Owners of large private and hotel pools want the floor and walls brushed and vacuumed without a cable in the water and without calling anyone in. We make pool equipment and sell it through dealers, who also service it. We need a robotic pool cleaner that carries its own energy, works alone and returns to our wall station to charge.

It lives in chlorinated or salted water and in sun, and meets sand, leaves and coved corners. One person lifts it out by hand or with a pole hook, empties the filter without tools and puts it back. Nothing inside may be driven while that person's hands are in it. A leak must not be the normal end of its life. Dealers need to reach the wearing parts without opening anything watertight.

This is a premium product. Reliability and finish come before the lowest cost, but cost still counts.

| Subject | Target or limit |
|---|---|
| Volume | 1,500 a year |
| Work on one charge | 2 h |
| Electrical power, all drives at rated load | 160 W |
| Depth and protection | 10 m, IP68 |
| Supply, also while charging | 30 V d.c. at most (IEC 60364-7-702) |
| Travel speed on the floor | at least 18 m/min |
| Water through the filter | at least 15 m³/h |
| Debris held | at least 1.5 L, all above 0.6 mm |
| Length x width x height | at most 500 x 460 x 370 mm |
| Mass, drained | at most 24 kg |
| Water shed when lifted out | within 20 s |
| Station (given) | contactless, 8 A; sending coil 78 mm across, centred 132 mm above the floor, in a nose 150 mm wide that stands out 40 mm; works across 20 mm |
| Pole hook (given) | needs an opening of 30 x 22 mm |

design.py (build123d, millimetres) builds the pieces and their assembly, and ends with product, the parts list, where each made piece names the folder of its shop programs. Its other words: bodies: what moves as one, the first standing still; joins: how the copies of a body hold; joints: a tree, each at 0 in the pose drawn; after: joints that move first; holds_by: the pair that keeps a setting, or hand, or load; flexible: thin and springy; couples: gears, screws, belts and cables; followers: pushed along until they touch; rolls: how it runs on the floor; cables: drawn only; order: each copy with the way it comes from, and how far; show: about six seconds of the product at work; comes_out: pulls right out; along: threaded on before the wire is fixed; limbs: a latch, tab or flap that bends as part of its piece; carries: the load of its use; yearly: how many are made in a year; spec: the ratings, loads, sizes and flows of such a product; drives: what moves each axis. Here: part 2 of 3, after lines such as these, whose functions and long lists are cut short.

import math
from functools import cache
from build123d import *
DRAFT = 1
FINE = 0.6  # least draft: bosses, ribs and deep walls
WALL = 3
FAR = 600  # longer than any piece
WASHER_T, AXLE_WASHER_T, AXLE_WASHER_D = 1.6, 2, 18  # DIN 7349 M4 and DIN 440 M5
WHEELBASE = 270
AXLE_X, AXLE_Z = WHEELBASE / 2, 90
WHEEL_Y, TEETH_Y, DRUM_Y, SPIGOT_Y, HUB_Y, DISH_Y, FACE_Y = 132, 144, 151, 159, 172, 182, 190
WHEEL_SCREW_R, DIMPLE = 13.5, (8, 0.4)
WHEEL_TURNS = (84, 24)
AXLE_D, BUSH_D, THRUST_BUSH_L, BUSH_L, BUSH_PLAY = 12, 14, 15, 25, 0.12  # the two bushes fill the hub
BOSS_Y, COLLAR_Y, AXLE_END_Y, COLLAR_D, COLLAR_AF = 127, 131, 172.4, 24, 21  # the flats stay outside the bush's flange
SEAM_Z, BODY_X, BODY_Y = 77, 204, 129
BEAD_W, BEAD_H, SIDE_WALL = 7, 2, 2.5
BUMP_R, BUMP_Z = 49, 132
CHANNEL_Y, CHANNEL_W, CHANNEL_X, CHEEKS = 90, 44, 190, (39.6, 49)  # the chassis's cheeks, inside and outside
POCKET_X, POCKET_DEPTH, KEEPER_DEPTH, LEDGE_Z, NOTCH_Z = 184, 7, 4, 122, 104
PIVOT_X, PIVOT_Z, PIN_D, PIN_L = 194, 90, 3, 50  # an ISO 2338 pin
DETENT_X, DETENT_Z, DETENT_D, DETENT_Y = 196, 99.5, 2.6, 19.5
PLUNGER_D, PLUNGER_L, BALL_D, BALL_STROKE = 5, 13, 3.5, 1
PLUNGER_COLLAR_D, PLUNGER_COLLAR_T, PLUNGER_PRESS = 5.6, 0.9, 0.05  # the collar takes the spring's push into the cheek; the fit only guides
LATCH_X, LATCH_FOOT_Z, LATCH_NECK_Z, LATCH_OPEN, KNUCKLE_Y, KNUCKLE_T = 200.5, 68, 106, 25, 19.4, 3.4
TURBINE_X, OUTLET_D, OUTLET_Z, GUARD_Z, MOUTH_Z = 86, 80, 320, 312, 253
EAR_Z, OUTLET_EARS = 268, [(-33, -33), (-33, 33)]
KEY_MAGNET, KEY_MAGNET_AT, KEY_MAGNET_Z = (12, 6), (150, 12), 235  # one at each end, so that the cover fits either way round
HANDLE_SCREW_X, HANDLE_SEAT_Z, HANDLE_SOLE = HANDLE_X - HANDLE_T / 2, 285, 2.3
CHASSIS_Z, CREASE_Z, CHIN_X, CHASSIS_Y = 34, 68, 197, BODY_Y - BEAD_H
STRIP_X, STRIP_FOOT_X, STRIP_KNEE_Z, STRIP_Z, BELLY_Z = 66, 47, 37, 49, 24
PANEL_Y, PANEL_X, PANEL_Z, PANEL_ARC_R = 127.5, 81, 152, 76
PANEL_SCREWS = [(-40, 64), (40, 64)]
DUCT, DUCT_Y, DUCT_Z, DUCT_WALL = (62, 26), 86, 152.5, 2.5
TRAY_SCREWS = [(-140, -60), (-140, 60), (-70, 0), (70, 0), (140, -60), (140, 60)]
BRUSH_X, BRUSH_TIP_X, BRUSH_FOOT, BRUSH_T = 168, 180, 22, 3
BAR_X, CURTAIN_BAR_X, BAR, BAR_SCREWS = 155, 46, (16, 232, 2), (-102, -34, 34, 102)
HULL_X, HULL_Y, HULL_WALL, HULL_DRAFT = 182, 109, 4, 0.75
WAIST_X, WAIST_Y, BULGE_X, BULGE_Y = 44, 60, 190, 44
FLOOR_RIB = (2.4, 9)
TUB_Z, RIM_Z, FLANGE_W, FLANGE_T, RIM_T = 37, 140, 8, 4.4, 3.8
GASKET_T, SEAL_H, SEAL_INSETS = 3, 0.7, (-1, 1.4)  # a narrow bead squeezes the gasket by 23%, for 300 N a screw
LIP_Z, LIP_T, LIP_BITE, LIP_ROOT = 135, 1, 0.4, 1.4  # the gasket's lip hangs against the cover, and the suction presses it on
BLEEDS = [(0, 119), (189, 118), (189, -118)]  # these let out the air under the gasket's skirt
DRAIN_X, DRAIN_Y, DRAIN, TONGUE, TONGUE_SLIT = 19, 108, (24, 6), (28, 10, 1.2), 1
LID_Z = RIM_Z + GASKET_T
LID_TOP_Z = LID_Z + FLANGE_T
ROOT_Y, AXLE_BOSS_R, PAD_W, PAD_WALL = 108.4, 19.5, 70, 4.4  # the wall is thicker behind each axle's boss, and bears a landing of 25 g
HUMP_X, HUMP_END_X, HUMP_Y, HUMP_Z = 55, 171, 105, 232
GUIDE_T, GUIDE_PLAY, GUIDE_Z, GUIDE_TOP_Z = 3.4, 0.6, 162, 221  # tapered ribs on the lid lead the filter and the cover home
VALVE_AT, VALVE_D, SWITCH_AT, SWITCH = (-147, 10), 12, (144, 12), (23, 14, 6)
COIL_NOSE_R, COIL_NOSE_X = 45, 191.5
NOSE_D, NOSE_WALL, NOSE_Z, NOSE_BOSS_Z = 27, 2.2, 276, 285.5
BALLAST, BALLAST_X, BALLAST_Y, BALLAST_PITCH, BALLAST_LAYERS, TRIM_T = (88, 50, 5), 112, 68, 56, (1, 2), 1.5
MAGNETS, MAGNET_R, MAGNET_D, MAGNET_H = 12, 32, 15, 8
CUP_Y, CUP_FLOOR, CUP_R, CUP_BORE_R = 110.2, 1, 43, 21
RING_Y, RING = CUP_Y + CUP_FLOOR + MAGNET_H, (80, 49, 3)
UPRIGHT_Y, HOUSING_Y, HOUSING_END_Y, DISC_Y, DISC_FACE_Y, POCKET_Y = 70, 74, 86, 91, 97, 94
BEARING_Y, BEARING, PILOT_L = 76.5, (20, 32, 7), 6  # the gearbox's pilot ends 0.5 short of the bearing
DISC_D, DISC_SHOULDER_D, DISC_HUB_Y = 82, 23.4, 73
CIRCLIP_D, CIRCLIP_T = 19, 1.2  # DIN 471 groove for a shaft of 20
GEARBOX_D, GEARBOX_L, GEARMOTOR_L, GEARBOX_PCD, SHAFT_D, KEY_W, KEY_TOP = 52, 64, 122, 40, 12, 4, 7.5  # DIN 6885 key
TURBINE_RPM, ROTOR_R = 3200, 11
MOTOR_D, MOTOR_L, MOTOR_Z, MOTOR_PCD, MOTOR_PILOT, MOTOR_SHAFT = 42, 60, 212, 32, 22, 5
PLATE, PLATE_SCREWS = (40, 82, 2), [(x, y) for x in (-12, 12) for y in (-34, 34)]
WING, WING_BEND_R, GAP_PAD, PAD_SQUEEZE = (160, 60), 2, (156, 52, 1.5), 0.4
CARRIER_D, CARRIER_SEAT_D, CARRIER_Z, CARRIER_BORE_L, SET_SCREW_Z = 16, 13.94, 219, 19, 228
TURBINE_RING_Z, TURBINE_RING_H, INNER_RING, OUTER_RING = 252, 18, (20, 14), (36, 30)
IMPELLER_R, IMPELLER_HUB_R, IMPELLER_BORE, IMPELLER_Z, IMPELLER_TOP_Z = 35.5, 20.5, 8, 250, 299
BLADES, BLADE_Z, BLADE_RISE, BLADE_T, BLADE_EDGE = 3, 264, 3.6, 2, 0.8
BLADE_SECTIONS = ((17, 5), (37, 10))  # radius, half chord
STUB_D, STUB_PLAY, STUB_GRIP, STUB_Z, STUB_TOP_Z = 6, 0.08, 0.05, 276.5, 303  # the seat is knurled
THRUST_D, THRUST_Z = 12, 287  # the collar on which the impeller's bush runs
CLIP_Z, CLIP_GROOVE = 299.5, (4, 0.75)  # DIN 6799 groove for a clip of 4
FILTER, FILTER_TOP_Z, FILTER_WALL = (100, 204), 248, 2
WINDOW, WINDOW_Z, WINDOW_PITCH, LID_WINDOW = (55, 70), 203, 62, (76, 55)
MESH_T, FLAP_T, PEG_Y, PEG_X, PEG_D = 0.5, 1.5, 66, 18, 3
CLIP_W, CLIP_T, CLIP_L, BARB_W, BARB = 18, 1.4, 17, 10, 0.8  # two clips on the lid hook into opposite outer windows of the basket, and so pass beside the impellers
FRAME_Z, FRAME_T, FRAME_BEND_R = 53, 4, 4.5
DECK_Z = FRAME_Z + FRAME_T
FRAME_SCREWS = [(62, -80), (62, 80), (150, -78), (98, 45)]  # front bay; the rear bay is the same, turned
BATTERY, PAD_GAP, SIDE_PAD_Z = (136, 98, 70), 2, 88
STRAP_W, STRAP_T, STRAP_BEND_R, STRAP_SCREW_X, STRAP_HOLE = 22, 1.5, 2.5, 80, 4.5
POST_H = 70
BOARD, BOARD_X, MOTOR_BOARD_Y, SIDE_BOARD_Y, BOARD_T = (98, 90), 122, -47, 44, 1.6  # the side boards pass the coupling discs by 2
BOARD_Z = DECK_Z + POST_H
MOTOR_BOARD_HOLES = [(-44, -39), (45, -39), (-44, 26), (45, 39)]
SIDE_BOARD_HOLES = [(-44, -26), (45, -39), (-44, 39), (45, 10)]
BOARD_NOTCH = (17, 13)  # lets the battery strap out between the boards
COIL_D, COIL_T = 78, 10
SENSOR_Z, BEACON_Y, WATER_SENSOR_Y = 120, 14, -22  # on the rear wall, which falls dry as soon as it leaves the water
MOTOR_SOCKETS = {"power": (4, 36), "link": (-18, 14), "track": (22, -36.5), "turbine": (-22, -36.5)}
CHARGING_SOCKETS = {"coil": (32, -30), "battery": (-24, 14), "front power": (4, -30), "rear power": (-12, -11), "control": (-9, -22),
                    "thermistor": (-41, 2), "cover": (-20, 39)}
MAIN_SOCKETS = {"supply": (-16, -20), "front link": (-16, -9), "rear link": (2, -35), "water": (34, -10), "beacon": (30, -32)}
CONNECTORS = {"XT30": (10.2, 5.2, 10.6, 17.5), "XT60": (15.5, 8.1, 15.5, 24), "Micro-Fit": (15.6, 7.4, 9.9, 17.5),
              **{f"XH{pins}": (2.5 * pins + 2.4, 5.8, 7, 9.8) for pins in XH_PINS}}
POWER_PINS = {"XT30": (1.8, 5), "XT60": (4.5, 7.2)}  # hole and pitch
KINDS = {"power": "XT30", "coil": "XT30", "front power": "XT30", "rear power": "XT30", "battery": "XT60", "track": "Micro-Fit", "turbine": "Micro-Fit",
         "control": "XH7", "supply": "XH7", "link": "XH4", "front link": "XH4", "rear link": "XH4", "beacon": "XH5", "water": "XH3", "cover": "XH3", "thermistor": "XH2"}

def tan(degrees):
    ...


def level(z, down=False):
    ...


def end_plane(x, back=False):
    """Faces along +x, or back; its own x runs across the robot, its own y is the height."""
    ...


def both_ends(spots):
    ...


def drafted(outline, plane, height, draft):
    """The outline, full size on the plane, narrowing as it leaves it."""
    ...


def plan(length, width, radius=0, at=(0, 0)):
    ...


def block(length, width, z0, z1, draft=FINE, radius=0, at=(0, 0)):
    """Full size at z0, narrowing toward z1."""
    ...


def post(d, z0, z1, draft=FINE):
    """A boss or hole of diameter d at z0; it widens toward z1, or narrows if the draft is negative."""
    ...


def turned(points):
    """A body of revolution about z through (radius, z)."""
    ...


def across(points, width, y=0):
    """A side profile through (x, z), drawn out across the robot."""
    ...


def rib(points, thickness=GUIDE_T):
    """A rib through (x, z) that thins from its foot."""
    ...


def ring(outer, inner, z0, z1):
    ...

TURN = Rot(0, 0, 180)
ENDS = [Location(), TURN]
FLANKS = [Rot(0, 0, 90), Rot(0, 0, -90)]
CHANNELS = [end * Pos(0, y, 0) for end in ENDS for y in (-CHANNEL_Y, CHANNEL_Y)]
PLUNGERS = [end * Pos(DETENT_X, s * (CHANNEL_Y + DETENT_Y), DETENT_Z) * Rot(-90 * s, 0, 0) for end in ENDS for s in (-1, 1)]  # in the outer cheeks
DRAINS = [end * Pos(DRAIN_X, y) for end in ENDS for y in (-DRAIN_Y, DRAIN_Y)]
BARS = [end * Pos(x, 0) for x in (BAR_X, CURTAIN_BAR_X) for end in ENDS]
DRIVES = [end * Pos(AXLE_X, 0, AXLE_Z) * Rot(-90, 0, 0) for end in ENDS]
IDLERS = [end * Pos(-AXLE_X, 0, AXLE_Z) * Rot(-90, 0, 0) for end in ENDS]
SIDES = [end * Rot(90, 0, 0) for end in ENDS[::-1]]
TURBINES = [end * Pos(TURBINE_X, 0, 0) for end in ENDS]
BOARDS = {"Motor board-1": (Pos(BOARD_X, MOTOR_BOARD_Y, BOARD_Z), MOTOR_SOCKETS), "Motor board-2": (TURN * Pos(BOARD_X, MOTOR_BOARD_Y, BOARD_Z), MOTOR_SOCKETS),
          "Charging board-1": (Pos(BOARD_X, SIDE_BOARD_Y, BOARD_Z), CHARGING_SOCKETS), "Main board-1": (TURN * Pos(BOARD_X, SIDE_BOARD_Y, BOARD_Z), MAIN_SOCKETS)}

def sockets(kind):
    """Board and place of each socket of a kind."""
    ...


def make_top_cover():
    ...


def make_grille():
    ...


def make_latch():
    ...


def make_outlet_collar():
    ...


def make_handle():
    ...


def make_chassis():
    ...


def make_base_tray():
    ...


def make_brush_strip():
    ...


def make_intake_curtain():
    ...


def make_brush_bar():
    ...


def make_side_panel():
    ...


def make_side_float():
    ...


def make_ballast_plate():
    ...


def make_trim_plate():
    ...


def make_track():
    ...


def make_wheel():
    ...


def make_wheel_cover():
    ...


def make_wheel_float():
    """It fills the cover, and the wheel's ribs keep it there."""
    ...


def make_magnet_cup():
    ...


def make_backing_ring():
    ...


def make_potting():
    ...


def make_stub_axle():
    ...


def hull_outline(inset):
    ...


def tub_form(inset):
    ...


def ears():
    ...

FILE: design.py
@cache
def flange(z0, z1):
    with BuildPart() as plate:
        add(drafted(hull_outline(-FLANGE_W), level(z0, z1 < z0), abs(z1 - z0), DRAFT))
        with Locations(*ears()):
            add(post(12.4, z0, z1, -DRAFT))
    return plate.part


@cache
def make_hull_tub():
    floor = TUB_Z + HULL_WALL
    with BuildPart() as room:
        add(tub_form(HULL_WALL))
        with BuildPart(mode=Mode.SUBTRACT):
            with GridLocations(WHEELBASE, 2 * (HULL_Y - HULL_WALL), 2, 2):
                add(block(PAD_W, 8, TUB_Z, AXLE_Z + PAD_W / 2))
            add(tub_form(PAD_WALL), mode=Mode.SUBTRACT)
        # floor ribs and wall ribs against the water's pressure
        with Locations(*both_ends([(x, 0) for x in (18, 70, 120, 160)])):
            add(block(FLOOR_RIB[0], 2 * HULL_Y, floor - 1, floor + FLOOR_RIB[1]), mode=Mode.SUBTRACT)
        with Locations(*both_ends([(0, y) for y in (22, 85)])):
            add(block(2 * BULGE_X, FLOOR_RIB[0], floor - 1, floor + FLOOR_RIB[1]), mode=Mode.SUBTRACT)
        with GridLocations(2 * 70, 2 * (HULL_Y - HULL_WALL - 1.5), 2, 2):
            add(block(3, 10, floor - 1, RIM_Z - 25), mode=Mode.SUBTRACT)
        with GridLocations(2 * (HULL_X - HULL_WALL - 1), 2 * 72, 2, 2):
            add(block(10, 3, floor - 1, RIM_Z - 25), mode=Mode.SUBTRACT)
        with Locations(*FLANKS), GridLocations(0, 2 * 18, 1, 2):  # these also lead the battery in, and hold it between its pads
            seat = BATTERY[1] / 2 + PAD_GAP
            add(rib([(seat - 0.5, floor - 1), (WAIST_Y - 2, floor - 1), (WAIST_Y - 2, DECK_Z + BATTERY[2]), (seat + 0.2, DECK_Z + BATTERY[2] - 22)]), mode=Mode.SUBTRACT)
        with Locations(*both_ends(FRAME_SCREWS)):
            add(post(8.4, FRAME_Z, floor - 1), mode=Mode.SUBTRACT)
        with Locations(*TRAY_SCREWS):
            add(post(8.4, FRAME_Z - 2, floor - 1), mode=Mode.SUBTRACT)
    with BuildPart() as axle_boss:
        add(turned([(AXLE_BOSS_R + 1.3, ROOT_Y - 1), (AXLE_BOSS_R + 1.3, ROOT_Y), (AXLE_BOSS_R + 0.3, ROOT_Y + 1.2), (AXLE_BOSS_R, BOSS_Y - 0.5),
                    (AXLE_BOSS_R - 2.4, BOSS_Y - 0.5), (AXLE_BOSS_R - 2.7, ROOT_Y - 1)]))
        add(post(16, BOSS_Y, ROOT_Y - 1))
        with PolarLocations(12.5, 6):
            add(block(11, 2.4, ROOT_Y - 1, BOSS_Y))
        add(turned([(0, ROOT_Y), (4.4, ROOT_Y), (4.5, BOSS_Y - 13), (4.5, BOSS_Y - 0.4), (4.9, BOSS_Y), (0, BOSS_Y)]), mode=Mode.SUBTRACT)
    with BuildPart() as tub:
        add(tub_form(0))
        fillet(tub.faces().sort_by(Axis.Z)[0].edges(), HULL_WALL + 0.5)
        add(flange(RIM_Z, RIM_Z - RIM_T))
        extrude(level(RIM_Z) * (hull_outline(SEAL_INSETS[0]) - hull_outline(SEAL_INSETS[1])), amount=SEAL_H, dir=(0, 0, 1))
        with Locations(*DRIVES, *IDLERS):
            add(axle_boss.part)
        with Locations(*ears()):
            add(post(8.4, RIM_Z - 14, RIM_Z - 1))
            add(block(5, 2.6, RIM_Z - 1, RIM_Z - 13, at=(-5.5, 0)))
            add(post(7.6, LID_Z, RIM_Z - 1))  # stops that set the gasket's squeeze
            add(post(3.5, LID_Z, RIM_Z - 11.5, -FINE), mode=Mode.SUBTRACT)
        add(room.part, mode=Mode.SUBTRACT)
        with Locations(*both_ends(FRAME_SCREWS)):
            add(post(3.5, FRAME_Z, floor - 0.7, -FINE), mode=Mode.SUBTRACT)
        with Locations(*TRAY_SCREWS):
            add(post(3.5, TUB_Z, FRAME_Z - 5, -FINE), mode=Mode.SUBTRACT)
    return tub.part


@cache
def lid_humps(inset):
    """The hump at the front end, with its noses for the turbine's magnet and for the coil."""
    length, nose_wall = HUMP_END_X - HUMP_X - 2 * inset, inset * NOSE_WALL / HULL_WALL
    foot = LID_Z + (-1 if inset else 1)
    with BuildPart() as hump:
        add(block(length, 2 * (HUMP_Y - inset), foot, HUMP_Z - inset, DRAFT, 20 - inset, ((HUMP_X + HUMP_END_X) / 2, 0)))
        fillet(hump.faces().sort_by(Axis.Z)[-1].edges(), 10 - inset)
        with BuildPart():
            with Locations((COIL_NOSE_X, 0, BUMP_Z)):
                Cylinder(COIL_NOSE_R - inset, 60, rotation=(0, 90, 0))
            add(block(2 * (COIL_NOSE_X - inset), FAR, foot, HUMP_Z, DRAFT), mode=Mode.INTERSECT)
        with Locations((TURBINE_X, 0)):
            add(post(NOSE_D - 2 * nose_wall, NOSE_Z - 0.75 * inset, HUMP_Z - 6))
    return hump.part


def cover_walls(z):
    """The cover's inside at a height: its end and its side."""
    lean = (z - SEAM_Z) * tan(DRAFT)
    return BODY_X - WALL - lean, CHASSIS_Y - SIDE_WALL - lean


BALLAST_SCREWS = [(BALLAST_X + s * BALLAST_PITCH / 2, t * BALLAST_Y) for t in (-1, 1) for s in (-1, 1)]  # front hump
BALLAST_HOLE_Z = HUMP_Z - 13  # takes the long screws with the trim plate left off


@cache
def make_hull_lid():
    roof, plate_top = HUMP_Z - HULL_WALL, MOTOR_Z + PLATE[2]
    with BuildPart() as room:
        add(lid_humps(HULL_WALL))
        with Locations(*[((HUMP_X + HUMP_END_X) / 2, y) for y in (-BALLAST_Y, -24, 24, BALLAST_Y)]):
            add(block(HUMP_END_X - HUMP_X, 2.8, roof + 1, plate_top + 2), mode=Mode.SUBTRACT)
        add(block(2.8, 2 * HUMP_Y, roof + 1, plate_top + 2, at=(128, 0)), mode=Mode.SUBTRACT)
        with Locations((TURBINE_X, 0)), Locations(*PLATE_SCREWS):
            add(post(6.4, plate_top, roof + 1), mode=Mode.SUBTRACT)
            add(post(2.4, plate_top, roof, -FINE))
        with Locations(*BALLAST_SCREWS):
            add(post(8.4, plate_top + 1.5, roof + 1), mode=Mode.SUBTRACT)
    with BuildPart() as lid:
        add(flange(LID_Z, LID_TOP_Z))
        # a deck over the waist holds the gasket's skirt down against the suction
        add(block(2 * HUMP_X, 2 * (HULL_Y + FLANGE_W), LID_Z, LID_TOP_Z, DRAFT))
        with GridLocations(0, 2 * DUCT_Y, 1, 2):
            add(block(DUCT[0] + 2.4, DUCT[1] + 2.4, LID_TOP_Z, LID_Z, DRAFT, 7), mode=Mode.SUBTRACT)
        with Locations(*DRAINS):
            add(block(*DRAIN, LID_TOP_Z, LID_Z, DRAFT, 2), mode=Mode.SUBTRACT)
        with Locations(*ENDS):
            add(lid_humps(0))
        # guides for the filter
        side, end = (half - (FILTER_TOP_Z - GUIDE_Z) * tan(FINE) + GUIDE_PLAY for half in (FILTER[0] / 2, FILTER[1] / 2))
        with Locations(*ENDS), GridLocations(0, 140, 1, 2):
            add(rib([(side - 0.2, LID_Z + 1), (HUMP_X + 2.5, LID_Z + 1), (HUMP_X + 2.5, GUIDE_TOP_Z), (HUMP_X + 1.6, GUIDE_TOP_Z), (side, GUIDE_Z)]))
        with Locations(*FLANKS), GridLocations(0, 80, 1, 2):
            add(rib([(end - 0.2, LID_Z + 1), (end + 14, LID_Z + 1), (end + 12.5, GUIDE_Z + 20), (end + 10, GUIDE_Z + 20), (end, GUIDE_Z)]))
        # guides for the cover: they hold it within 1 before its collars reach the impellers' blades
        end, side = (wall - GUIDE_PLAY for wall in cover_walls(GUIDE_Z))
        with Locations(*FLANKS), GridLocations(0, 156, 1, 2):
            add(rib([(HUMP_Y - 3, LID_Z), (side + 0.3, LID_Z), (side, GUIDE_Z), (HUMP_Y - 1.6, GUIDE_TOP_Z), (HUMP_Y - 3, GUIDE_TOP_Z)]))
        with Locations(*ENDS), GridLocations(0, 44, 1, 2):
            add(rib([(COIL_NOSE_X - 3, LID_Z), (end, LID_Z), (end - 0.3, GUIDE_Z - 4), (COIL_NOSE_X - 0.8, GUIDE_Z + 8), (COIL_NOSE_X - 3, GUIDE_Z + 8)]))
        with Locations(*TURBINES):  # a rest for a collar that is leant on
            add(block(4.4, 22, HUMP_Z - 1, MOUTH_Z - 1, at=(OUTLET_D / 2 - 0.5, 0)))
        with Locations(*ENDS):
            add(room.part, mode=Mode.SUBTRACT)
        with Locations(VALVE_AT):
            add(post(VALVE_D + 0.2, roof, HUMP_Z), mode=Mode.SUBTRACT)
        with GridLocations(0, 44, 1, 3):  # ribs under the saddle
            add(block(2 * HUMP_X, 2.8, LID_Z + 1, LID_Z - 7))
        with Locations(*TURBINES):
            add(post(12, NOSE_BOSS_Z, NOSE_Z - 1))
            add(post(STUB_D, NOSE_BOSS_Z, STUB_Z, 0), mode=Mode.SUBTRACT)
        with Locations(*ears()):
            add(post(4.7, LID_Z, LID_TOP_Z), mode=Mode.SUBTRACT)
        with Locations(*both_ends(BALLAST_SCREWS)):
            add(post(3.5, HUMP_Z, BALLAST_HOLE_Z, -FINE), mode=Mode.SUBTRACT)
    return lid.part


def skirt_outline(inset):
    """The room in the cover at the lip's edge, round the grilles' pockets."""
    end, side = cover_walls(LIP_Z)
    depth, width = POCKET_DEPTH + SIDE_WALL - WALL, CHANNEL_W + 2 * SIDE_WALL - 0.6
    with BuildSketch() as outline:
        Rectangle(2 * (end - inset), 2 * (side - inset))
        with GridLocations(2 * (end - inset), 2 * CHANNEL_Y, 2, 2):
            Rectangle(2 * depth, width + 2 * inset, mode=Mode.SUBTRACT)
    return outline.sketch


def skirt_form(inset, top):
    """All that lies within the lip, from its edge up."""
    lean = (LIP_ROOT + LIP_BITE) * (top - LIP_Z) / (LID_Z - LIP_Z)
    with BuildPart() as body:
        loft([level(LIP_Z) * skirt_outline(inset - LIP_BITE), level(top) * skirt_outline(inset - LIP_BITE + lean)], ruled=True)
    return body.part


@cache
def tongue_room():
    """The pocket under a drain's tongue and the slit round it; its root is toward -x."""
    length, width, thickness = TONGUE
    with BuildPart() as room:
        add(block(length + TONGUE_SLIT, width + 2 * TONGUE_SLIT, RIM_Z, LID_Z, DRAFT, 1, (TONGUE_SLIT / 2, 0)))
        add(block(length + 2, width, LID_Z, LID_Z - thickness, DRAFT, 1, (-1, 0)), mode=Mode.SUBTRACT)
    return room.part


@cache
def make_hull_gasket():
    """The seal, with a skirt that closes the suction side: it grips the ducts, and its lip lies on the cover all round."""
    with BuildPart() as gasket:
        add(skirt_form(0, LID_Z))
        add(skirt_form(LIP_T, RIM_Z), mode=Mode.SUBTRACT)
        with BuildSketch(level(RIM_Z)):
            add(hull_outline(HULL_WALL - 0.8))
            with Locations(*ears()):
                Circle(4)
            with GridLocations(0, 2 * DUCT_Y, 1, 2):
                RectangleRounded(DUCT[0] - 0.4, DUCT[1] - 0.4, 5.5)
            with Locations(*both_ends(BLEEDS)):
                Circle(1.5)
        extrude(amount=GASKET_T, mode=Mode.SUBTRACT)
        with Locations(*DRAINS):
            add(tongue_room(), mode=Mode.SUBTRACT)
    return gasket.part


# ---------------------------------------------------------------- inside the hull


GEARBOX_SCREWS = PolarLocations(GEARBOX_PCD / 2, 4, start_angle=45).local_locations
MOTOR_SCREWS = PolarLocations(MOTOR_PCD / 2, 4, start_angle=45).local_locations


def posts():
    """Standoffs of the front bay."""
    return [(BOARD_X + x, middle + y) for middle, holes in ((MOTOR_BOARD_Y, MOTOR_BOARD_HOLES), (SIDE_BOARD_Y, SIDE_BOARD_HOLES)) for x, y in holes]


UPRIGHT_W, BEND_Y = 58, UPRIGHT_Y - FRAME_BEND_R


def frame_base():
    half = [(52, -46), (52, -96), (171, -96), (171, BEND_Y - 4), (AXLE_X + UPRIGHT_W / 2, BEND_Y - 4), (AXLE_X + UPRIGHT_W / 2, BEND_Y),
            (AXLE_X - UPRIGHT_W / 2, BEND_Y), (AXLE_X - UPRIGHT_W / 2, BEND_Y - 4), (90, BEND_Y - 4), (90, 96), (52, 96), (52, 46)]
    with BuildSketch() as base:
        Polygon(*both_ends(half), align=None)
        fillet([v for v in base.vertices() if abs(abs(v.X) - AXLE_X) != UPRIGHT_W / 2], 4)
        with Locations(*both_ends(FRAME_SCREWS)):
            Circle(2.4, mode=Mode.SUBTRACT)
    return base.sketch


def upright_outline():
    """The gearmotor's flange, about its axis, down to the bend."""
    with BuildSketch() as upright:
        Circle(UPRIGHT_W / 2)
        drop = AXLE_Z - DECK_Z - FRAME_BEND_R
        Rectangle(UPRIGHT_W, drop, align=(Align.CENTER, Align.MAX))
        with Locations((0, -drop)):
            Rectangle(FAR, 10, align=(Align.CENTER, Align.MAX), mode=Mode.SUBTRACT)
        Circle(BEARING[1] / 2 + 0.15, mode=Mode.SUBTRACT)
        with Locations(*GEARBOX_SCREWS):
            Circle(2.25, mode=Mode.SUBTRACT)
    return upright.sketch


@cache
def make_frame():
    with BuildPart() as upright:
        extrude(Plane.XZ.offset(-UPRIGHT_Y) * Pos(AXLE_X, AXLE_Z) * upright_outline(), amount=-FRAME_T)
        with BuildSketch(end_plane(AXLE_X)):
            with Locations((BEND_Y, DECK_Z + FRAME_BEND_R)):
                Circle(FRAME_BEND_R + FRAME_T)
                Circle(FRAME_BEND_R, mode=Mode.SUBTRACT)
                Rectangle(20, 20, align=(Align.MIN, Align.MAX), mode=Mode.INTERSECT)
        extrude(amount=UPRIGHT_W / 2, both=True)
    with BuildPart() as frame:
        extrude(level(FRAME_Z) * frame_base(), amount=FRAME_T)
        with Locations(*ENDS):
            add(upright.part)
        with Locations((0, 0, DECK_Z)):
            with Locations(*both_ends(posts())):
                Hole(1.5, FRAME_T)
            with GridLocations(2 * STRAP_SCREW_X, 0, 2, 1):
                Hole(2, FRAME_T)
    return frame.part


STRAP_X, STRAP_H, STRAP_END_X = BATTERY[0] / 2 + 0.5, BATTERY[2] + PAD_GAP, STRAP_SCREW_X + 7


@cache
def make_battery_strap():
    outer = [(STRAP_END_X, STRAP_T), (STRAP_X + STRAP_T, STRAP_T), (STRAP_X + STRAP_T, STRAP_H + STRAP_T)]
    inner = [(STRAP_X, STRAP_H), (STRAP_X, 0), (STRAP_END_X, 0)]
    with BuildPart() as strap:
        with BuildSketch(Plane.XZ) as side:
            Polygon(*outer, *[(-x, z) for x, z in outer[::-1] + inner[::-1]], *inner, align=None)
            for corners, radius in (((outer[1], inner[0]), STRAP_BEND_R), ((outer[2], inner[1]), STRAP_BEND_R + STRAP_T)):
                fillet([v for v in side.vertices() if any(math.dist((abs(v.X), v.Y), c) < 0.01 for c in corners)], radius)
        extrude(amount=STRAP_W / 2, both=True)
        with Locations((0, 0, STRAP_T)), GridLocations(2 * STRAP_SCREW_X, 0, 2, 1):
            Hole(STRAP_HOLE / 2, STRAP_T)
    return strap.part


@cache
def make_bearing_housing():
    seat, stop = BEARING[1] / 2, BEARING_Y + BEARING[2]
    r = GEARBOX_D / 2
    with BuildPart() as housing:
        add(turned([(seat + 0.5, HOUSING_Y), (r - 0.5, HOUSING_Y), (r, HOUSING_Y + 0.5), (r, HOUSING_END_Y), (seat - 1.5, HOUSING_END_Y),
                    (seat - 1.5, stop), (seat, stop), (seat, HOUSING_Y + 0.5)]))
        with Locations((0, 0, HOUSING_END_Y)), Locations(*GEARBOX_SCREWS):
            Hole(2.25, HOUSING_END_Y - HOUSING_Y)
    return housing.part


@cache
def make_coupling_disc():
    r, stop, groove = BEARING[0] / 2, BEARING_Y + BEARING[2], BEARING_Y - CIRCLIP_T - 0.1
    with BuildPart() as disc:
        add(turned([(SHAFT_D / 2, DISC_HUB_Y), (r - 0.5, DISC_HUB_Y), (r, DISC_HUB_Y + 0.5), (r, groove), (CIRCLIP_D / 2, groove), (CIRCLIP_D / 2, BEARING_Y),
                    (r, BEARING_Y), (r, stop), (DISC_SHOULDER_D / 2, stop), (DISC_SHOULDER_D / 2, DISC_Y), (DISC_D / 2, DISC_Y), (DISC_D / 2, DISC_FACE_Y),
                    (SHAFT_D / 2, DISC_FACE_Y)]))
        add(block(KEY_TOP + 0.3, KEY_W, DISC_HUB_Y, DISC_FACE_Y, 0, at=((KEY_TOP + 0.3) / 2, 0)), mode=Mode.SUBTRACT)
        with Locations((0, 0, DISC_FACE_Y)):
            with PolarLocations(MAGNET_R, MAGNETS):
                Hole(MAGNET_D / 2 + 0.05, DISC_FACE_Y - POCKET_Y)
            with Locations(*GEARBOX_SCREWS):  # the housing's screws go in through these
                Hole(3.75, DISC_FACE_Y - DISC_Y)
    return disc.part


# Where the plate's bend begins, from the turbine's axis; the wing lies parallel to the hump's wall
WING_X = HUMP_X + HULL_WALL + (MOTOR_Z - WING_BEND_R - LID_Z + 1) * tan(DRAFT) + GAP_PAD[2] - PAD_SQUEEZE + PLATE[2] + WING_BEND_R - TURBINE_X
ON_WING = Pos(WING_X, 0, -WING_BEND_R) * Rot(0, DRAFT - 90, 0) * Pos(0, 0, WING_BEND_R)


def plate_outline():
    with BuildSketch() as outline:
        with Locations((WING_X, 0)):
            Rectangle(PLATE[0] / 2 - WING_X, PLATE[1], align=(Align.MIN, Align.CENTER))
        fillet(outline.vertices().group_by(Axis.X)[-1], 5)
        Circle(MOTOR_PILOT / 2 + 0.1, mode=Mode.SUBTRACT)
        with Locations(*MOTOR_SCREWS, *PLATE_SCREWS):
            Circle(1.7, mode=Mode.SUBTRACT)
    return outline.sketch


def wing_outline():
    """From the bend's end toward -x."""
    neck = 5
    with BuildSketch() as outline:
        Rectangle(neck + 1, PLATE[1], align=(Align.MAX, Align.CENTER))
        with Locations((-neck, 0)):
            RectangleRounded(WING[1] - neck, WING[0], 5, align=(Align.MAX, Align.CENTER))
        fillet([v for v in outline.vertices() if abs(v.X + neck) < 0.1 and abs(v.Y) < PLATE[1] / 2 + 0.1], 2)
    return outline.sketch


@cache
def make_motor_plate():
    with BuildPart() as plate:
        extrude(plate_outline(), amount=PLATE[2])
        revolve(plate.faces().sort_by(Axis.X)[0], Axis((WING_X, 0, -WING_BEND_R), (0, -1, 0)), 90 - DRAFT)
        extrude(ON_WING * wing_outline(), amount=PLATE[2])
    return plate.part


@cache
def make_magnet_carrier():
    r, seat, top = CARRIER_D / 2, CARRIER_SEAT_D / 2, TURBINE_RING_Z + TURBINE_RING_H
    with BuildPart() as carrier:
        add(turned([(MOTOR_SHAFT / 2 + 0.4, CARRIER_Z), (r - 0.5, CARRIER_Z), (r, CARRIER_Z + 0.5), (r, TURBINE_RING_Z), (seat, TURBINE_RING_Z), (seat, top - 0.5), (seat - 0.5, top),
                    (0, top), (0, CARRIER_Z + CARRIER_BORE_L), (MOTOR_SHAFT / 2, CARRIER_Z + CARRIER_BORE_L), (MOTOR_SHAFT / 2, CARRIER_Z + 0.4)]))
        add(end_plane(0) * Pos(0, SET_SCREW_Z) * post(3, 0, r, 0), mode=Mode.SUBTRACT)
    return carrier.part


def blade(profile):
    """A body lofted outward through a profile that is given for each half chord."""
    with BuildPart() as body:
        for radius, chord in BLADE_SECTIONS:
            with BuildSketch(end_plane(radius)):
                Polygon(*profile(chord), align=None)
        loft(ruled=True)
    return body.part


@cache
def make_impeller():
    r, bore, t, edge = IMPELLER_HUB_R, OUTER_RING[1] / 2, BLADE_T / 2, BLADE_EDGE / 2
    middle, top = BLADE_Z + BLADE_RISE / 2, BLADE_Z + BLADE_RISE
    with BuildPart() as impeller:
        with PolarLocations(0, BLADES):  # the leading edge is the low one
            add(blade(lambda c: [(-c, top - edge), (0, middle - t), (c, BLADE_Z - edge), (c, BLADE_Z + edge), (0, middle + t), (-c, top + edge)]))
        add(post(2 * IMPELLER_R, IMPELLER_Z, IMPELLER_TOP_Z, 0), mode=Mode.INTERSECT)
        add(turned([(bore, TURBINE_RING_Z), (bore + 0.2, IMPELLER_Z), (r - 0.2, IMPELLER_Z), (r, BLADE_Z), (r - 0.15, top + 4.4), (r - 2.3, NOSE_Z + 3.5), (7.2, THRUST_Z + 6), (7, IMPELLER_TOP_Z),
                    (IMPELLER_BORE / 2, IMPELLER_TOP_Z), (IMPELLER_BORE / 2, THRUST_Z + 1), (7.5, THRUST_Z + 1), (bore - 0.3, NOSE_Z + 2.5), (bore, TURBINE_RING_Z + TURBINE_RING_H)]))
        add(make_impeller_magnet(), mode=Mode.SUBTRACT)
    return impeller.part


@cache
def make_impeller_shaft():
    r, seat, neck, lip = (STUB_D - STUB_PLAY) / 2, (STUB_D + STUB_GRIP) / 2, CLIP_GROOVE[0] / 2, CLIP_Z + CLIP_GROOVE[1]
    with BuildPart() as shaft:
        add(turned([(0, STUB_Z), (seat - 0.4, STUB_Z), (seat, STUB_Z + 0.4), (seat, NOSE_BOSS_Z), (THRUST_D / 2, NOSE_BOSS_Z), (THRUST_D / 2, THRUST_Z), (r, THRUST_Z),
                    (r, CLIP_Z), (neck, CLIP_Z), (neck, lip), (r, lip), (r, STUB_TOP_Z - 0.4), (r - 0.4, STUB_TOP_Z), (0, STUB_TOP_Z)]))
    return shaft.part


def board_outline(side):
    """The notch is on the side that faces the neighbouring board."""
    with BuildSketch() as outline:
        Rectangle(*BOARD)
        with Locations((-BOARD[0] / 2, side * BOARD[1] / 2)):
            Rectangle(2 * BOARD_NOTCH[0], 2 * BOARD_NOTCH[1], mode=Mode.SUBTRACT)
        fillet(outline.vertices(), 3)
    return outline.sketch


def board(holes, spots, side):
    with BuildPart() as laminate:
        with BuildSketch():
            add(board_outline(side))
            with Locations(*holes):
                Circle(1.6, mode=Mode.SUBTRACT)
            for use, at in spots.items():
                if KINDS[use] in POWER_PINS:
                    d, pitch = POWER_PINS[KINDS[use]]
                    with Locations(at), GridLocations(pitch, 0, 2, 1):
                        Circle(d / 2, mode=Mode.SUBTRACT)
        extrude(amount=BOARD_T)
    return laminate.part


def make_motor_board():
    return board(MOTOR_BOARD_HOLES, MOTOR_SOCKETS, 1)


def make_charging_board():
    return board(SIDE_BOARD_HOLES, CHARGING_SOCKETS, -1)


def make_main_board():
    return board(SIDE_BOARD_HOLES, MAIN_SOCKETS, -1)


# ---------------------------------------------------------------- filter


def basket_form(inset):
    return block(FILTER[0] - 2 * inset, FILTER[1] - 2 * inset, FILTER_TOP_Z, DUCT_Z + inset, radius=7 - inset)


@cache
def basket_windows():
    """The three windows of the front wall."""
    with BuildSketch(end_plane(FILTER[0] / 2 - 5)) as windows:
        with Locations((0, WINDOW_Z)), GridLocations(WINDOW_PITCH, 0, 3, 1):
            RectangleRounded(*WINDOW, 4)
    with BuildPart() as way:
        extrude(windows.sketch, amount=50)
    return way.part


@cache
def make_filter_basket():
    floor = DUCT_Z + FILTER_WALL
    with BuildPart() as basket:
        add(basket_form(0))
        add(basket_form(FILTER_WALL), mode=Mode.SUBTRACT)
        with Locations(*ENDS):
            add(basket_windows(), mode=Mode.SUBTRACT)
            with Locations((0, DUCT_Y)):  # a collar round each duct, and its inlet
                add(block(DUCT[0] + 3.8, DUCT[1] + 3.8, DUCT_Z, DUCT_Z - 3, DRAFT, 7.5))
                add(block(DUCT[0] + 0.8, DUCT[1] + 0.8, DUCT_Z - 3, DUCT_Z, DRAFT, 6), mode=Mode.SUBTRACT)
                add(block(DUCT[0] - 2 * DUCT_WALL, DUCT[1] - 2 * DUCT_WALL, DUCT_Z, floor, DRAFT, 3), mode=Mode.SUBTRACT)
            with Locations((-PEG_X, PEG_Y), (PEG_X, PEG_Y)):
                add(post(PEG_D, floor, floor + 4.5, 0))
    return basket.part


CLIP_X, CLIP_FOOT_Z, BARB_Z = FILTER[0] / 2 + 0.2, FILTER_TOP_Z - CLIP_L, WINDOW_Z + WINDOW[1] / 2 - 0.2
CLIPS = [end * Pos(0, WINDOW_PITCH) for end in ENDS]


def clip_back():
    """A clip's inner face, from the top down; its foot flares out for the finger."""
    return [(CLIP_X, FILTER_TOP_Z + FILTER_WALL), (CLIP_X + 0.2, CLIP_FOOT_Z + 3), (CLIP_X + 2, CLIP_FOOT_Z)]


def barb_slot():
    """The barb's top is formed through this."""
    return block(BARB + 0.8, BARB_W + 0.6, FILTER_TOP_Z + FILTER_WALL, BARB_Z, at=(CLIP_X - BARB / 2 - 0.15, 0))


@cache
def make_filter_lid():
    top, lip, tip = FILTER_TOP_Z + FILTER_WALL, 2 * FILTER_WALL + 0.2, CLIP_X - 0.3 - BARB
    with BuildPart() as lid:
        add(block(*FILTER, FILTER_TOP_Z, top, DRAFT, 7))
        with Locations(*CLIPS):
            add(rib([(CLIP_X - 1, top), (CLIP_X - 1, FILTER_TOP_Z), (CLIP_X, FILTER_TOP_Z), *clip_back()[1:], *[(x + CLIP_T, z) for x, z in clip_back()[::-1]]], CLIP_W))
            add(across([(CLIP_X + 0.5, BARB_Z), (tip, BARB_Z), (tip, BARB_Z - 0.6), (CLIP_X + 0.5, CLIP_FOOT_Z + 3)], BARB_W))
            add(barb_slot(), mode=Mode.SUBTRACT)
        add(block(FILTER[0] - lip, FILTER[1] - lip, FILTER_TOP_Z, FILTER_TOP_Z - 6, DRAFT, 5))
        add(block(FILTER[0] - lip - 3.6, FILTER[1] - lip - 3.6, FILTER_TOP_Z - 6, FILTER_TOP_Z, DRAFT, 3.2), mode=Mode.SUBTRACT)
        with GridLocations(0, WINDOW_PITCH, 1, 3):
            add(block(*LID_WINDOW, FILTER_TOP_Z, top, DRAFT, 4), mode=Mode.SUBTRACT)
        with GridLocations(0, WINDOW_PITCH, 1, 2):  # finger grips
            add(block(36, 2, top, top + 12, DRAFT))
    return lid.part


def flap_outline():
    near, far = PEG_Y - 6, DUCT_Y + DUCT[1] / 2 - 0.5
    with BuildSketch() as outline:
        with Locations((0, (near + far) / 2)):
            RectangleRounded(DUCT[0] + 2, far - near, 4)
        with Locations((-PEG_X, PEG_Y), (PEG_X, PEG_Y)):
            Circle(PEG_D / 2, mode=Mode.SUBTRACT)
    return outline.sketch

def make_flap():
    with BuildPart() as flap:
        extrude(flap_outline(), amount=FLAP_T)
    return flap.part


# ---------------------------------------------------------------- bought parts


def make_impeller_magnet():
    return ring(*OUTER_RING, TURBINE_RING_Z, TURBINE_RING_Z + TURBINE_RING_H)


def make_carrier_magnet():
    return ring(*INNER_RING, TURBINE_RING_Z, TURBINE_RING_Z + TURBINE_RING_H)


def make_coupling_magnet():
    return post(MAGNET_D, 0, MAGNET_H, 0)


def screw(d, length, head_d, head_h, drive, point=0.12, crown=0.45):
    """A screw with a round head; drive is the size of its hexagon socket, or 0 for a cross recess."""
    with BuildPart() as body:
        with BuildSketch(Plane.XZ):
            with BuildLine():
                tip = 0.38 * d if point < 0.5 else 0.1 * d
                side = Polyline((head_d * crown / 2, head_h), (0, head_h), (0, -length), (tip, -length), (d / 2, point * d - length), (d / 2, 0), (head_d / 2, 0),
                                (head_d / 2, head_h * (0.9 if crown > 0.8 else 0.15 if drive else 0.45)))
                RadiusArc(side @ 1, side @ 0, -0.5 * head_d)
            make_face()
        revolve(axis=Axis.Z)
        with BuildSketch(level(head_h)):
            if drive:
                RegularPolygon(drive / 2, 6, major_radius=False)
            else:
                Rectangle(0.5 * head_d, 0.12 * head_d)
                Rectangle(0.12 * head_d, 0.5 * head_d)
        extrude(amount=-0.55 * head_h, mode=Mode.SUBTRACT)
    return body.part


def make_hull_screw():
    return screw(4.2, 16, 8, 3.5, 0, 0.8, 0.6)


def make_long_screw():
    return screw(4.2, 22, 8, 3.5, 0, 0.8, 0.6)


def make_strap_screw():
    return screw(4, 6, 7.6, 2.2, 2.5)


def make_small_screw():
    return screw(2.9, 13, 5.5, 2.4, 0, 0.8, 0.6)


def make_wheel_screw():
    return screw(5, 20, 9.5, 2.75, 3)


def make_button_screw():
    return screw(5, 12, 9.5, 2.75, 3)


def make_gearbox_screw():
    return screw(4, 25, 7, 4, 3, crown=0.9)


def make_pan_screw():
    return screw(3, 8, 5.6, 2.4, 0, crown=0.58)


def make_set_screw():
    with BuildPart() as grub:
        add(turned([(0, 0), (1.5, 0), (1.5, -4.64), (1.15, -5), (0, -5)]))
        with BuildSketch():
            RegularPolygon(0.75, 6, major_radius=False)
        extrude(amount=-1.6, mode=Mode.SUBTRACT)
    return grub.part


def make_standoff():
    with BuildPart() as standoff:
        with BuildSketch():
            RegularPolygon(2.75, 6, major_radius=False)
        extrude(amount=POST_H)
        add(post(3, 0, -6, 0))
        add(post(3, POST_H, POST_H - 8, 0), mode=Mode.SUBTRACT)
    return standoff.part


def make_latch_pin():
    with BuildPart() as pin:
        add(post(PIN_D, 0, PIN_L, 0))
        chamfer(pin.edges().filter_by(GeomType.CIRCLE), 0.3)
    return pin.part


BALL_Z = BALL_D / math.sqrt(2) - DETENT_D / 2 - (DETENT_Y - KNUCKLE_Y)  # the ball's centre behind the plunger's face, as it sits in a dimple


def make_plunger():
    r, floor = BALL_D / 2 + 0.05, 1.5 * BALL_D / 2 + BALL_STROKE - 0.1
    body, collar = PLUNGER_D / 2, PLUNGER_COLLAR_D / 2
    return turned([(r - 0.2, 0), (collar - 0.3, 0), (collar, 0.3), (collar, PLUNGER_COLLAR_T), (body, PLUNGER_COLLAR_T), (body, PLUNGER_L - 0.3), (body - 0.3, PLUNGER_L),
                   (0, PLUNGER_L), (0, floor), (r, floor), (r, 0.4)])


def hexagon(flats, z0, z1):
    with BuildPart() as body:
        with BuildSketch(level(z0)):
            RegularPolygon(flats / 2, 6, major_radius=False)
        extrude(amount=z1 - z0)
    return body.part


def make_relief_valve():
    with BuildPart() as valve:
        add(post(17, 0, 3, 0))
        add(hexagon(14, 3, 9))
        add(post(VALVE_D, 0, -11, 0))
    return valve.part


def make_valve_nut():
    with BuildPart() as nut:
        add(hexagon(15, -5, 0))
        add(post(VALVE_D, -5, 0, 0), mode=Mode.SUBTRACT)
    return nut.part


def make_flap_clip():
    """A dished washer whose inner edge bites into the peg."""
    r = PEG_D / 2 - 0.03
    return turned([(r, 0.9), (3.2, 0), (4.85, 0), (4.85, 0.25), (3.25, 0.25), (r, 1.2)])


def bearing_ring(seat, play):
    """A ring of the 6804."""
    r, middle = 12 + play, BEARING[2] / 2
    return turned([(seat / 2, 0), (r, 0), (r, middle - 1.5 - play), (r + 1.5, middle), (r, middle + 1.5 + play), (r, BEARING[2]), (seat / 2, BEARING[2])])


def flanged_bush(bore, outer, flange_d, length):
    return turned([(bore / 2, -1), (flange_d / 2, -1), (flange_d / 2, 0), (outer / 2, 0), (outer / 2, length - 1), (bore / 2, length - 1)])


def make_clip():
    with BuildPart() as clip:
        with BuildSketch():
            Circle(4.5)
            Circle(2.02, mode=Mode.SUBTRACT)
            Polygon((0, -1.7), (5, -1.7), (5, 1.7), (0, 1.7), align=None, mode=Mode.SUBTRACT)
        extrude(amount=0.7)
    return clip.part


def make_circlip():
    with BuildPart() as clip:
        add(ring(23.6, CIRCLIP_D, 0, CIRCLIP_T))
        add(block(6, 2, 0, CIRCLIP_T, 0, at=(11, 0)), mode=Mode.SUBTRACT)
    return clip.part


def make_gearmotor():
    gears, tail, r, pilot = UPRIGHT_Y - GEARBOX_L, UPRIGHT_Y - GEARMOTOR_L, GEARBOX_D / 2, BEARING[1] / 2 - 0.02
    with BuildPart() as case:
        add(turned([(0, tail), (r - 2, tail), (r + 1, tail + 3), (r + 1, gears - 6), (r - 1, gears - 6), (r - 1, gears), (r, gears), (r, UPRIGHT_Y), (pilot, UPRIGHT_Y),
                    (pilot, UPRIGHT_Y + PILOT_L), (pilot - 1.6, UPRIGHT_Y + PILOT_L), (pilot - 1.6, UPRIGHT_Y + 1), (SHAFT_D / 2 + 0.05, UPRIGHT_Y + 1), (SHAFT_D / 2 + 0.05, UPRIGHT_Y - 24), (0, UPRIGHT_Y - 24)]))
        with Locations(*GEARBOX_SCREWS):
            add(post(4, UPRIGHT_Y, UPRIGHT_Y - 12, 0), mode=Mode.SUBTRACT)
    return case.part


def make_gearmotor_shaft():
    with BuildPart() as shaft:
        add(turned([(0, UPRIGHT_Y - 23.9), (SHAFT_D / 2 - 0.01, UPRIGHT_Y - 23.9), (SHAFT_D / 2 - 0.01, DISC_FACE_Y - 1.5), (SHAFT_D / 2 - 0.5, DISC_FACE_Y - 1), (0, DISC_FACE_Y - 1)]))
        add(block(4, KEY_W - 0.02, DISC_HUB_Y + 4, DISC_HUB_Y + 20, 0, at=(KEY_TOP - 2, 0)))
    return shaft.part


def make_turbine_motor():
    r, foot = MOTOR_D / 2, MOTOR_Z - MOTOR_L
    with BuildPart() as case:
        add(turned([(0, foot), (r - 2, foot), (r, foot + 2), (r, MOTOR_Z - 0.5), (r - 0.5, MOTOR_Z), (MOTOR_PILOT / 2, MOTOR_Z), (MOTOR_PILOT / 2, MOTOR_Z + 2), (MOTOR_SHAFT / 2 + 0.05, MOTOR_Z + 2),
                    (MOTOR_SHAFT / 2 + 0.05, MOTOR_Z - 10), (ROTOR_R + 0.4, MOTOR_Z - 10), (ROTOR_R + 0.4, foot + 14), (MOTOR_SHAFT / 2 + 0.05, foot + 14),
                    (MOTOR_SHAFT / 2 + 0.05, foot + 6), (0, foot + 6)]))
        with Locations(*MOTOR_SCREWS):
            add(post(3, MOTOR_Z, MOTOR_Z - 7, 0), mode=Mode.SUBTRACT)
    return case.part


def make_turbine_motor_shaft():
    with BuildPart() as shaft:
        add(post(MOTOR_SHAFT - 0.02, MOTOR_Z - MOTOR_L + 7, MOTOR_Z + 24, 0))
        add(post(2 * ROTOR_R, MOTOR_Z - MOTOR_L + 14.1, MOTOR_Z - 10.1, 0))
        add(block(2, MOTOR_SHAFT, MOTOR_Z + 10, MOTOR_Z + 25, 0, at=(MOTOR_SHAFT / 2 + 0.5, 0)), mode=Mode.SUBTRACT)
    return shaft.part


def make_battery():
    with BuildPart() as pack:
        Box(*BATTERY, align=(Align.CENTER, Align.CENTER, Align.MIN))
        fillet(pack.edges().filter_by(Axis.Z), 9)
    return pack.part


def make_coil():
    with BuildPart() as coil:
        add(post(COIL_D, 0, -COIL_T, 0))
        add(ring(COIL_D - 8, 26, -COIL_T, -COIL_T + 0.5), mode=Mode.SUBTRACT)
    return coil.part


def keyed(length, width):
    """A connector's section; two cut corners let the plug in one way only."""
    with BuildSketch() as outline:
        Rectangle(length, width)
        chamfer(outline.vertices().group_by(Axis.X)[0], width / 4)
    return outline.sketch


def make_socket(kind):
    length, width, height, _ = CONNECTORS[kind]
    with BuildPart() as socket:
        extrude(keyed(length, width), amount=height)
        extrude(level(2) * keyed(length - 1.6, width - 1.6), amount=height, mode=Mode.SUBTRACT)
        if kind in POWER_PINS:
            d, pitch = POWER_PINS[kind]
            with GridLocations(pitch, 0, 2, 1):
                add(post(d - 0.3, 0, -BOARD_T - 1.4, 0))
    return socket.part


def make_plug(kind):
    length, width, height, mated = CONNECTORS[kind]
    with BuildPart() as plug:
        extrude(level(2) * keyed(length - 1.56, width - 1.56), amount=height - 2)
        extrude(level(height) * keyed(length, width), amount=mated - height)
    return plug.part


def cushion(length, width, height, radius):
    """A potted module or a sachet, lying on z = 0."""
    with BuildPart() as body:
        extrude(plan(length, width, radius), amount=height)
    return body.part


if __name__ == "__main__":
    UPSIDE_DOWN = Rot(180, 0, 0)
    AXLES = DRIVES + IDLERS
    WHEELS = [axle * Rot(0, 0, 180 + WHEEL_TURNS[k // 2]) for k, axle in enumerate(AXLES)]
    up = lambda z: Pos(0, 0, z)
    spots = lambda radius, count: PolarLocations(radius, count).local_locations
    on_end_wall = lambda z: Pos(BULGE_X - HULL_WALL - (RIM_Z - z) * tan(HULL_DRAFT), 0, z) * Rot(0, 90 + HULL_DRAFT, 0)
    on_basket_wall = Pos(FILTER[0] / 2 - FILTER_WALL - (FILTER_TOP_Z - WINDOW_Z) * tan(FINE), 0, WINDOW_Z) * Rot(0, FINE - 90, 0)
    panel_screw_y = CHASSIS_Y - WALL - (SEAM_Z + WALL - PANEL_SCREWS[0][1]) * tan(FINE) - 0.02
    on_rear_wall = lambda y: TURN * Pos(0, -y) * on_end_wall(SENSOR_Z) * UPSIDE_DOWN
    magnet, hull_screw, small_screw, button_screw, pan_screw = make_coupling_magnet(), make_hull_screw(), make_small_screw(), make_button_screw(), make_pan_screw()
    wheel_screw, gearbox_screw, standoff = make_wheel_screw(), make_gearbox_screw(), make_standoff()
    battery_pad = cushion(BATTERY[0] - 16, STRAP_W, PAD_GAP + 1, 2)
    insert, washer = ring(6, 5, -10, 0), ring(12, 4.3, 0, WASHER_T)

    assembly = Compound(children=[
        Location() * make_hull_tub(),  # Hull tub-1
        Location() * make_hull_gasket(),  # Hull gasket-1
        Location() * make_hull_lid(),  # Hull lid-1
        *[ear * up(LID_TOP_Z) * hull_screw for ear in ears()],  # Hull screw
        *[axle * up(BOSS_Y) * ring(9, 8, -12, 0) for axle in AXLES],  # Axle insert
        *[axle * make_stub_axle() for axle in AXLES],  # Stub axle
        Location() * make_frame(),  # Frame-1
        *[Pos(x, y, DECK_Z) * hull_screw for x, y in both_ends(FRAME_SCREWS)],  # Frame screw
        *[drive * make_gearmotor() for drive in DRIVES],  # Track gearmotor
        *[drive * make_gearmotor_shaft() for drive in DRIVES],  # Track gearmotor shaft
        *[drive * make_bearing_housing() for drive in DRIVES],  # Bearing housing
        *[drive * up(BEARING_Y) * bearing_ring(BEARING[1], 0.05) for drive in DRIVES],  # Bearing outer ring
        *[drive * up(BEARING_Y) * bearing_ring(BEARING[0], 0) for drive in DRIVES],  # Bearing inner ring
        *[drive * make_coupling_disc() for drive in DRIVES],  # Coupling disc
        *[drive * up(BEARING_Y - CIRCLIP_T) * make_circlip() for drive in DRIVES],  # Circlip
        *[drive * spot * up(POCKET_Y) * magnet for drive in DRIVES for spot in spots(MAGNET_R, MAGNETS)],  # Dry magnet
        *[drive * spot * up(HOUSING_END_Y) * gearbox_screw for drive in DRIVES for spot in GEARBOX_SCREWS],  # Gearbox screw, thread lock
        up(DECK_Z) * make_battery(),  # Battery-1
        up(DECK_Z + BATTERY[2] - 0.5) * battery_pad,  # Battery pad-1
        *[side * Pos(0, SIDE_PAD_Z, BATTERY[1] / 2) * battery_pad for side in SIDES],  # Battery pad
        up(DECK_Z) * make_battery_strap(),  # Battery strap-1
        *[end * Pos(STRAP_SCREW_X, 0, DECK_Z + STRAP_T) * make_strap_screw() for end in ENDS],  # Strap screw, thread lock
        on_end_wall(BUMP_Z) * make_coil(),  # Charging coil-1
        on_rear_wall(BEACON_Y) * cushion(30, 40, 10, 4),  # Beacon receiver-1
        on_rear_wall(WATER_SENSOR_Y) * cushion(30, 20, 7, 3),  # Water sensor-1
        Pos(-98, 62, DECK_Z) * cushion(30, 44, 12, 6),  # Desiccant-1
        *[Pos(x, y, DECK_Z) * standoff for x, y in both_ends(posts())],  # Standoff
        *[BOARDS[f"Motor board-{k}"][0] * make_motor_board() for k in (1, 2)],  # Motor board
        BOARDS["Charging board-1"][0] * make_charging_board(),  # Charging board-1
        BOARDS["Main board-1"][0] * make_main_board(),  # Main board-1
        *[at * make_socket("XT30") for _, at in sockets("XT30")],  # XT30 socket
        *[at * make_plug("XT30") for _, at in sockets("XT30")],  # XT30 plug
        *[at * make_socket("XT60") for _, at in sockets("XT60")],  # XT60 socket
        *[at * make_plug("XT60") for _, at in sockets("XT60")],  # XT60 plug
        *[at * make_socket("Micro-Fit") for _, at in sockets("Micro-Fit")],  # Micro-Fit socket
        *[at * make_plug("Micro-Fit") for _, at in sockets("Micro-Fit")],  # Micro-Fit plug
        *[at * make_socket("XH7") for _, at in sockets("XH7")],  # XH7 socket
        *[at * make_plug("XH7") for _, at in sockets("XH7")],  # XH7 plug
        *[at * make_socket("XH5") for _, at in sockets("XH5")],  # XH5 socket
        *[at * make_plug("XH5") for _, at in sockets("XH5")],  # XH5 plug
        *[at * make_socket("XH4") for _, at in sockets("XH4")],  # XH4 socket
        *[at * make_plug("XH4") for _, at in sockets("XH4")],  # XH4 plug
        *[at * make_socket("XH3") for _, at in sockets("XH3")],  # XH3 socket
        *[at * make_plug("XH3") for _, at in sockets("XH3")],  # XH3 plug
        *[at * make_socket("XH2") for _, at in sockets("XH2")],  # XH2 socket
        *[at * make_plug("XH2") for _, at in sockets("XH2")],  # XH2 plug
        *[Pos(x, y, BOARD_Z + BOARD_T) * pan_screw for x, y in both_ends(posts())],  # Board screw
        *[turbine * make_turbine_motor() for turbine in TURBINES],  # Turbine motor
        *[turbine * make_turbine_motor_shaft() for turbine in TURBINES],  # Turbine motor shaft
        *[turbine * up(MOTOR_Z) * make_motor_plate() for turbine in TURBINES],  # Motor plate
        *[turbine * up(MOTOR_Z) * ON_WING * Pos(1.5 + GAP_PAD[1] / 2 - WING[1], 0, PLATE[2]) * cushion(GAP_PAD[1], GAP_PAD[0], GAP_PAD[2], 4) for turbine in TURBINES],  # Gap pad
        Pos(*SWITCH_AT, HUMP_Z - HULL_WALL) * UPSIDE_DOWN * cushion(*SWITCH, 1),  # Cover switch-1
        Pos(*VALVE_AT, HUMP_Z) * make_relief_valve(),  # Relief valve-1
        Pos(*VALVE_AT, HUMP_Z - HULL_WALL) * make_valve_nut(),  # Valve nut-1
        *[turbine * spot * up(MOTOR_Z + PLATE[2]) * pan_screw for turbine in TURBINES for spot in MOTOR_SCREWS],  # Motor screw, thread lock
        *[turbine * Pos(x, y, MOTOR_Z) * UPSIDE_DOWN * small_screw for turbine in TURBINES for x, y in PLATE_SCREWS],  # Plate screw
        *[turbine * make_magnet_carrier() for turbine in TURBINES],  # Magnet carrier
        *[turbine * make_carrier_magnet() for turbine in TURBINES],  # Carrier magnet
        *[turbine * Pos(MOTOR_SHAFT / 2 + 4.5, 0, SET_SCREW_Z) * Rot(0, 90, 0) * make_set_screw() for turbine in TURBINES],  # Set screw, thread lock
        *[turbine * make_impeller_shaft() for turbine in TURBINES],  # Impeller shaft
        *[turbine * make_impeller() for turbine in TURBINES],  # Impeller
        *[turbine * make_impeller_magnet() for turbine in TURBINES],  # Impeller magnet
        *[turbine * up(THRUST_Z + 1) * flanged_bush(STUB_D, IMPELLER_BORE, THRUST_D, 12) for turbine in TURBINES],  # Impeller bush
        *[turbine * up(CLIP_Z) * make_clip() for turbine in TURBINES],  # Impeller clip
        Location() * make_chassis(),  # Chassis-1
        *[channel * make_latch() for channel in CHANNELS],  # Latch
        *[channel * Pos(PIVOT_X, PIN_L / 2, PIVOT_Z) * Rot(90, 0, 0) * make_latch_pin() for channel in CHANNELS],  # Latch pin
        *[at * make_plunger() for at in PLUNGERS],  # Spring plunger
        *[at * up(BALL_Z) * Sphere(BALL_D / 2) for at in PLUNGERS],  # Plunger ball
        *[end * Pos(BALLAST_X, y, HUMP_Z + k * BALLAST[2]) * make_ballast_plate() for end, layers in zip(ENDS, BALLAST_LAYERS) for k in range(layers) for y in (-BALLAST_Y, BALLAST_Y)],  # Ballast plate
        *[end * Pos(BALLAST_X, y, HUMP_Z + layers * BALLAST[2]) * make_trim_plate() for end, layers in zip(ENDS, BALLAST_LAYERS) for y in (-BALLAST_Y, BALLAST_Y)],  # Trim plate
        *[Pos(x, y, HUMP_Z + BALLAST_LAYERS[0] * BALLAST[2] + TRIM_T) * hull_screw for x, y in BALLAST_SCREWS],  # Ballast screw
        *[TURN * Pos(x, y, HUMP_Z + BALLAST_LAYERS[1] * BALLAST[2] + TRIM_T) * make_long_screw() for x, y in BALLAST_SCREWS],  # Long ballast screw
        *[side * make_side_panel() for side in SIDES],  # Side panel
        *[side * make_side_float() for side in SIDES],  # Side float
        *[side * Pos(x, z, PANEL_Y - 0.25) * UPSIDE_DOWN * insert for side in SIDES for x, z in PANEL_SCREWS],  # Panel insert
        *[side * Pos(x, z, panel_screw_y) * UPSIDE_DOWN * button_screw for side in SIDES for x, z in PANEL_SCREWS],  # Panel screw
        Location() * make_base_tray(),  # Base tray-1
        *[Pos(x, y, CHASSIS_Z - WALL) * UPSIDE_DOWN * hull_screw for x, y in TRAY_SCREWS],  # Tray screw
        *[end * make_brush_strip() for end in ENDS],  # Brush strip
        Location() * make_intake_curtain(),  # Intake curtain-1
        *[bar * up(BELLY_Z - BRUSH_T - BAR[2]) * make_brush_bar() for bar in BARS],  # Brush bar
        *[bar * Pos(0, y, BELLY_Z - BRUSH_T - BAR[2]) * UPSIDE_DOWN * small_screw for bar in BARS for y in BAR_SCREWS],  # Brush screw
        *[wheel * make_wheel() for wheel in WHEELS],  # Wheel
        *[wheel * up(WHEEL_Y) * flanged_bush(AXLE_D, BUSH_D, 20, THRUST_BUSH_L) for wheel in WHEELS],  # Thrust bush
        *[wheel * up(HUB_Y - BUSH_L) * ring(BUSH_D, AXLE_D, 0, BUSH_L) for wheel in WHEELS],  # Wheel bush
        *[wheel * spot * up(HUB_Y) * insert for wheel in WHEELS for spot in spots(WHEEL_SCREW_R, 3)],  # Wheel insert
        *[drive * make_magnet_cup() for drive in DRIVES],  # Magnet cup
        *[drive * spot * up(CUP_Y + CUP_FLOOR) * magnet for drive in DRIVES for spot in spots(MAGNET_R, MAGNETS)],  # Wet magnet
        *[drive * up(RING_Y) * make_backing_ring() for drive in DRIVES],  # Backing ring
        *[drive * make_potting() for drive in DRIVES],  # Potting
        *[axle * up(AXLE_END_Y) * ring(AXLE_WASHER_D, 5.5, 0, AXLE_WASHER_T) for axle in AXLES],  # Axle washer
        *[axle * up(AXLE_END_Y + AXLE_WASHER_T) * button_screw for axle in AXLES],  # Axle screw, thread lock
        *[side * Pos(0, AXLE_Z) * make_track() for side in SIDES],  # Track
        *[wheel * make_wheel_cover() for wheel in WHEELS],  # Wheel cover
        *[wheel * make_wheel_float() for wheel in WHEELS],  # Wheel float
        *[wheel * spot * up(DISH_Y - 1) * wheel_screw for wheel in WHEELS for spot in spots(WHEEL_SCREW_R, 3)],  # Wheel screw, nylon patch
        Location() * make_filter_basket(),  # Filter basket-1
        *[end * on_basket_wall * cushion(WINDOW[1] + 7, 2 * WINDOW_PITCH + WINDOW[0] + 6, MESH_T, 2) for end in ENDS],  # Side mesh
        *[end * up(DUCT_Z + FILTER_WALL) * make_flap() for end in ENDS],  # Flap
        *[end * Pos(x, PEG_Y, DUCT_Z + FILTER_WALL + FLAP_T) * make_flap_clip() for end in ENDS for x in (-PEG_X, PEG_X)],  # Flap clip
        Location() * make_filter_lid(),  # Filter lid-1
        up(FILTER_TOP_Z - MESH_T) * cushion(LID_WINDOW[0] + 10, 2 * WINDOW_PITCH + LID_WINDOW[1] + 10, MESH_T, 4),  # Top mesh-1
        Location() * make_top_cover(),  # Top cover-1
        *[channel * make_grille() for channel in CHANNELS],  # Grille
        *[turbine * make_outlet_collar() for turbine in TURBINES],  # Outlet collar
        *[turbine * Pos(x, y, EAR_Z) * UPSIDE_DOWN * small_screw for turbine in TURBINES for x, y in OUTLET_EARS],  # Collar screw
        *[Pos(x, y, KEY_MAGNET_Z) * post(KEY_MAGNET[0], 0, KEY_MAGNET[1], 0) for x, y in both_ends([KEY_MAGNET_AT])],  # Cover magnet
        Location() * make_handle(),  # Handle-1
        *[end * Pos(HANDLE_SCREW_X, 0, HANDLE_SEAT_Z) * UPSIDE_DOWN * washer for end in ENDS],  # Handle washer
        *[end * Pos(HANDLE_SCREW_X, 0, HANDLE_SEAT_Z - WASHER_T) * UPSIDE_DOWN * hull_screw for end in ENDS],  # Handle screw
    ])
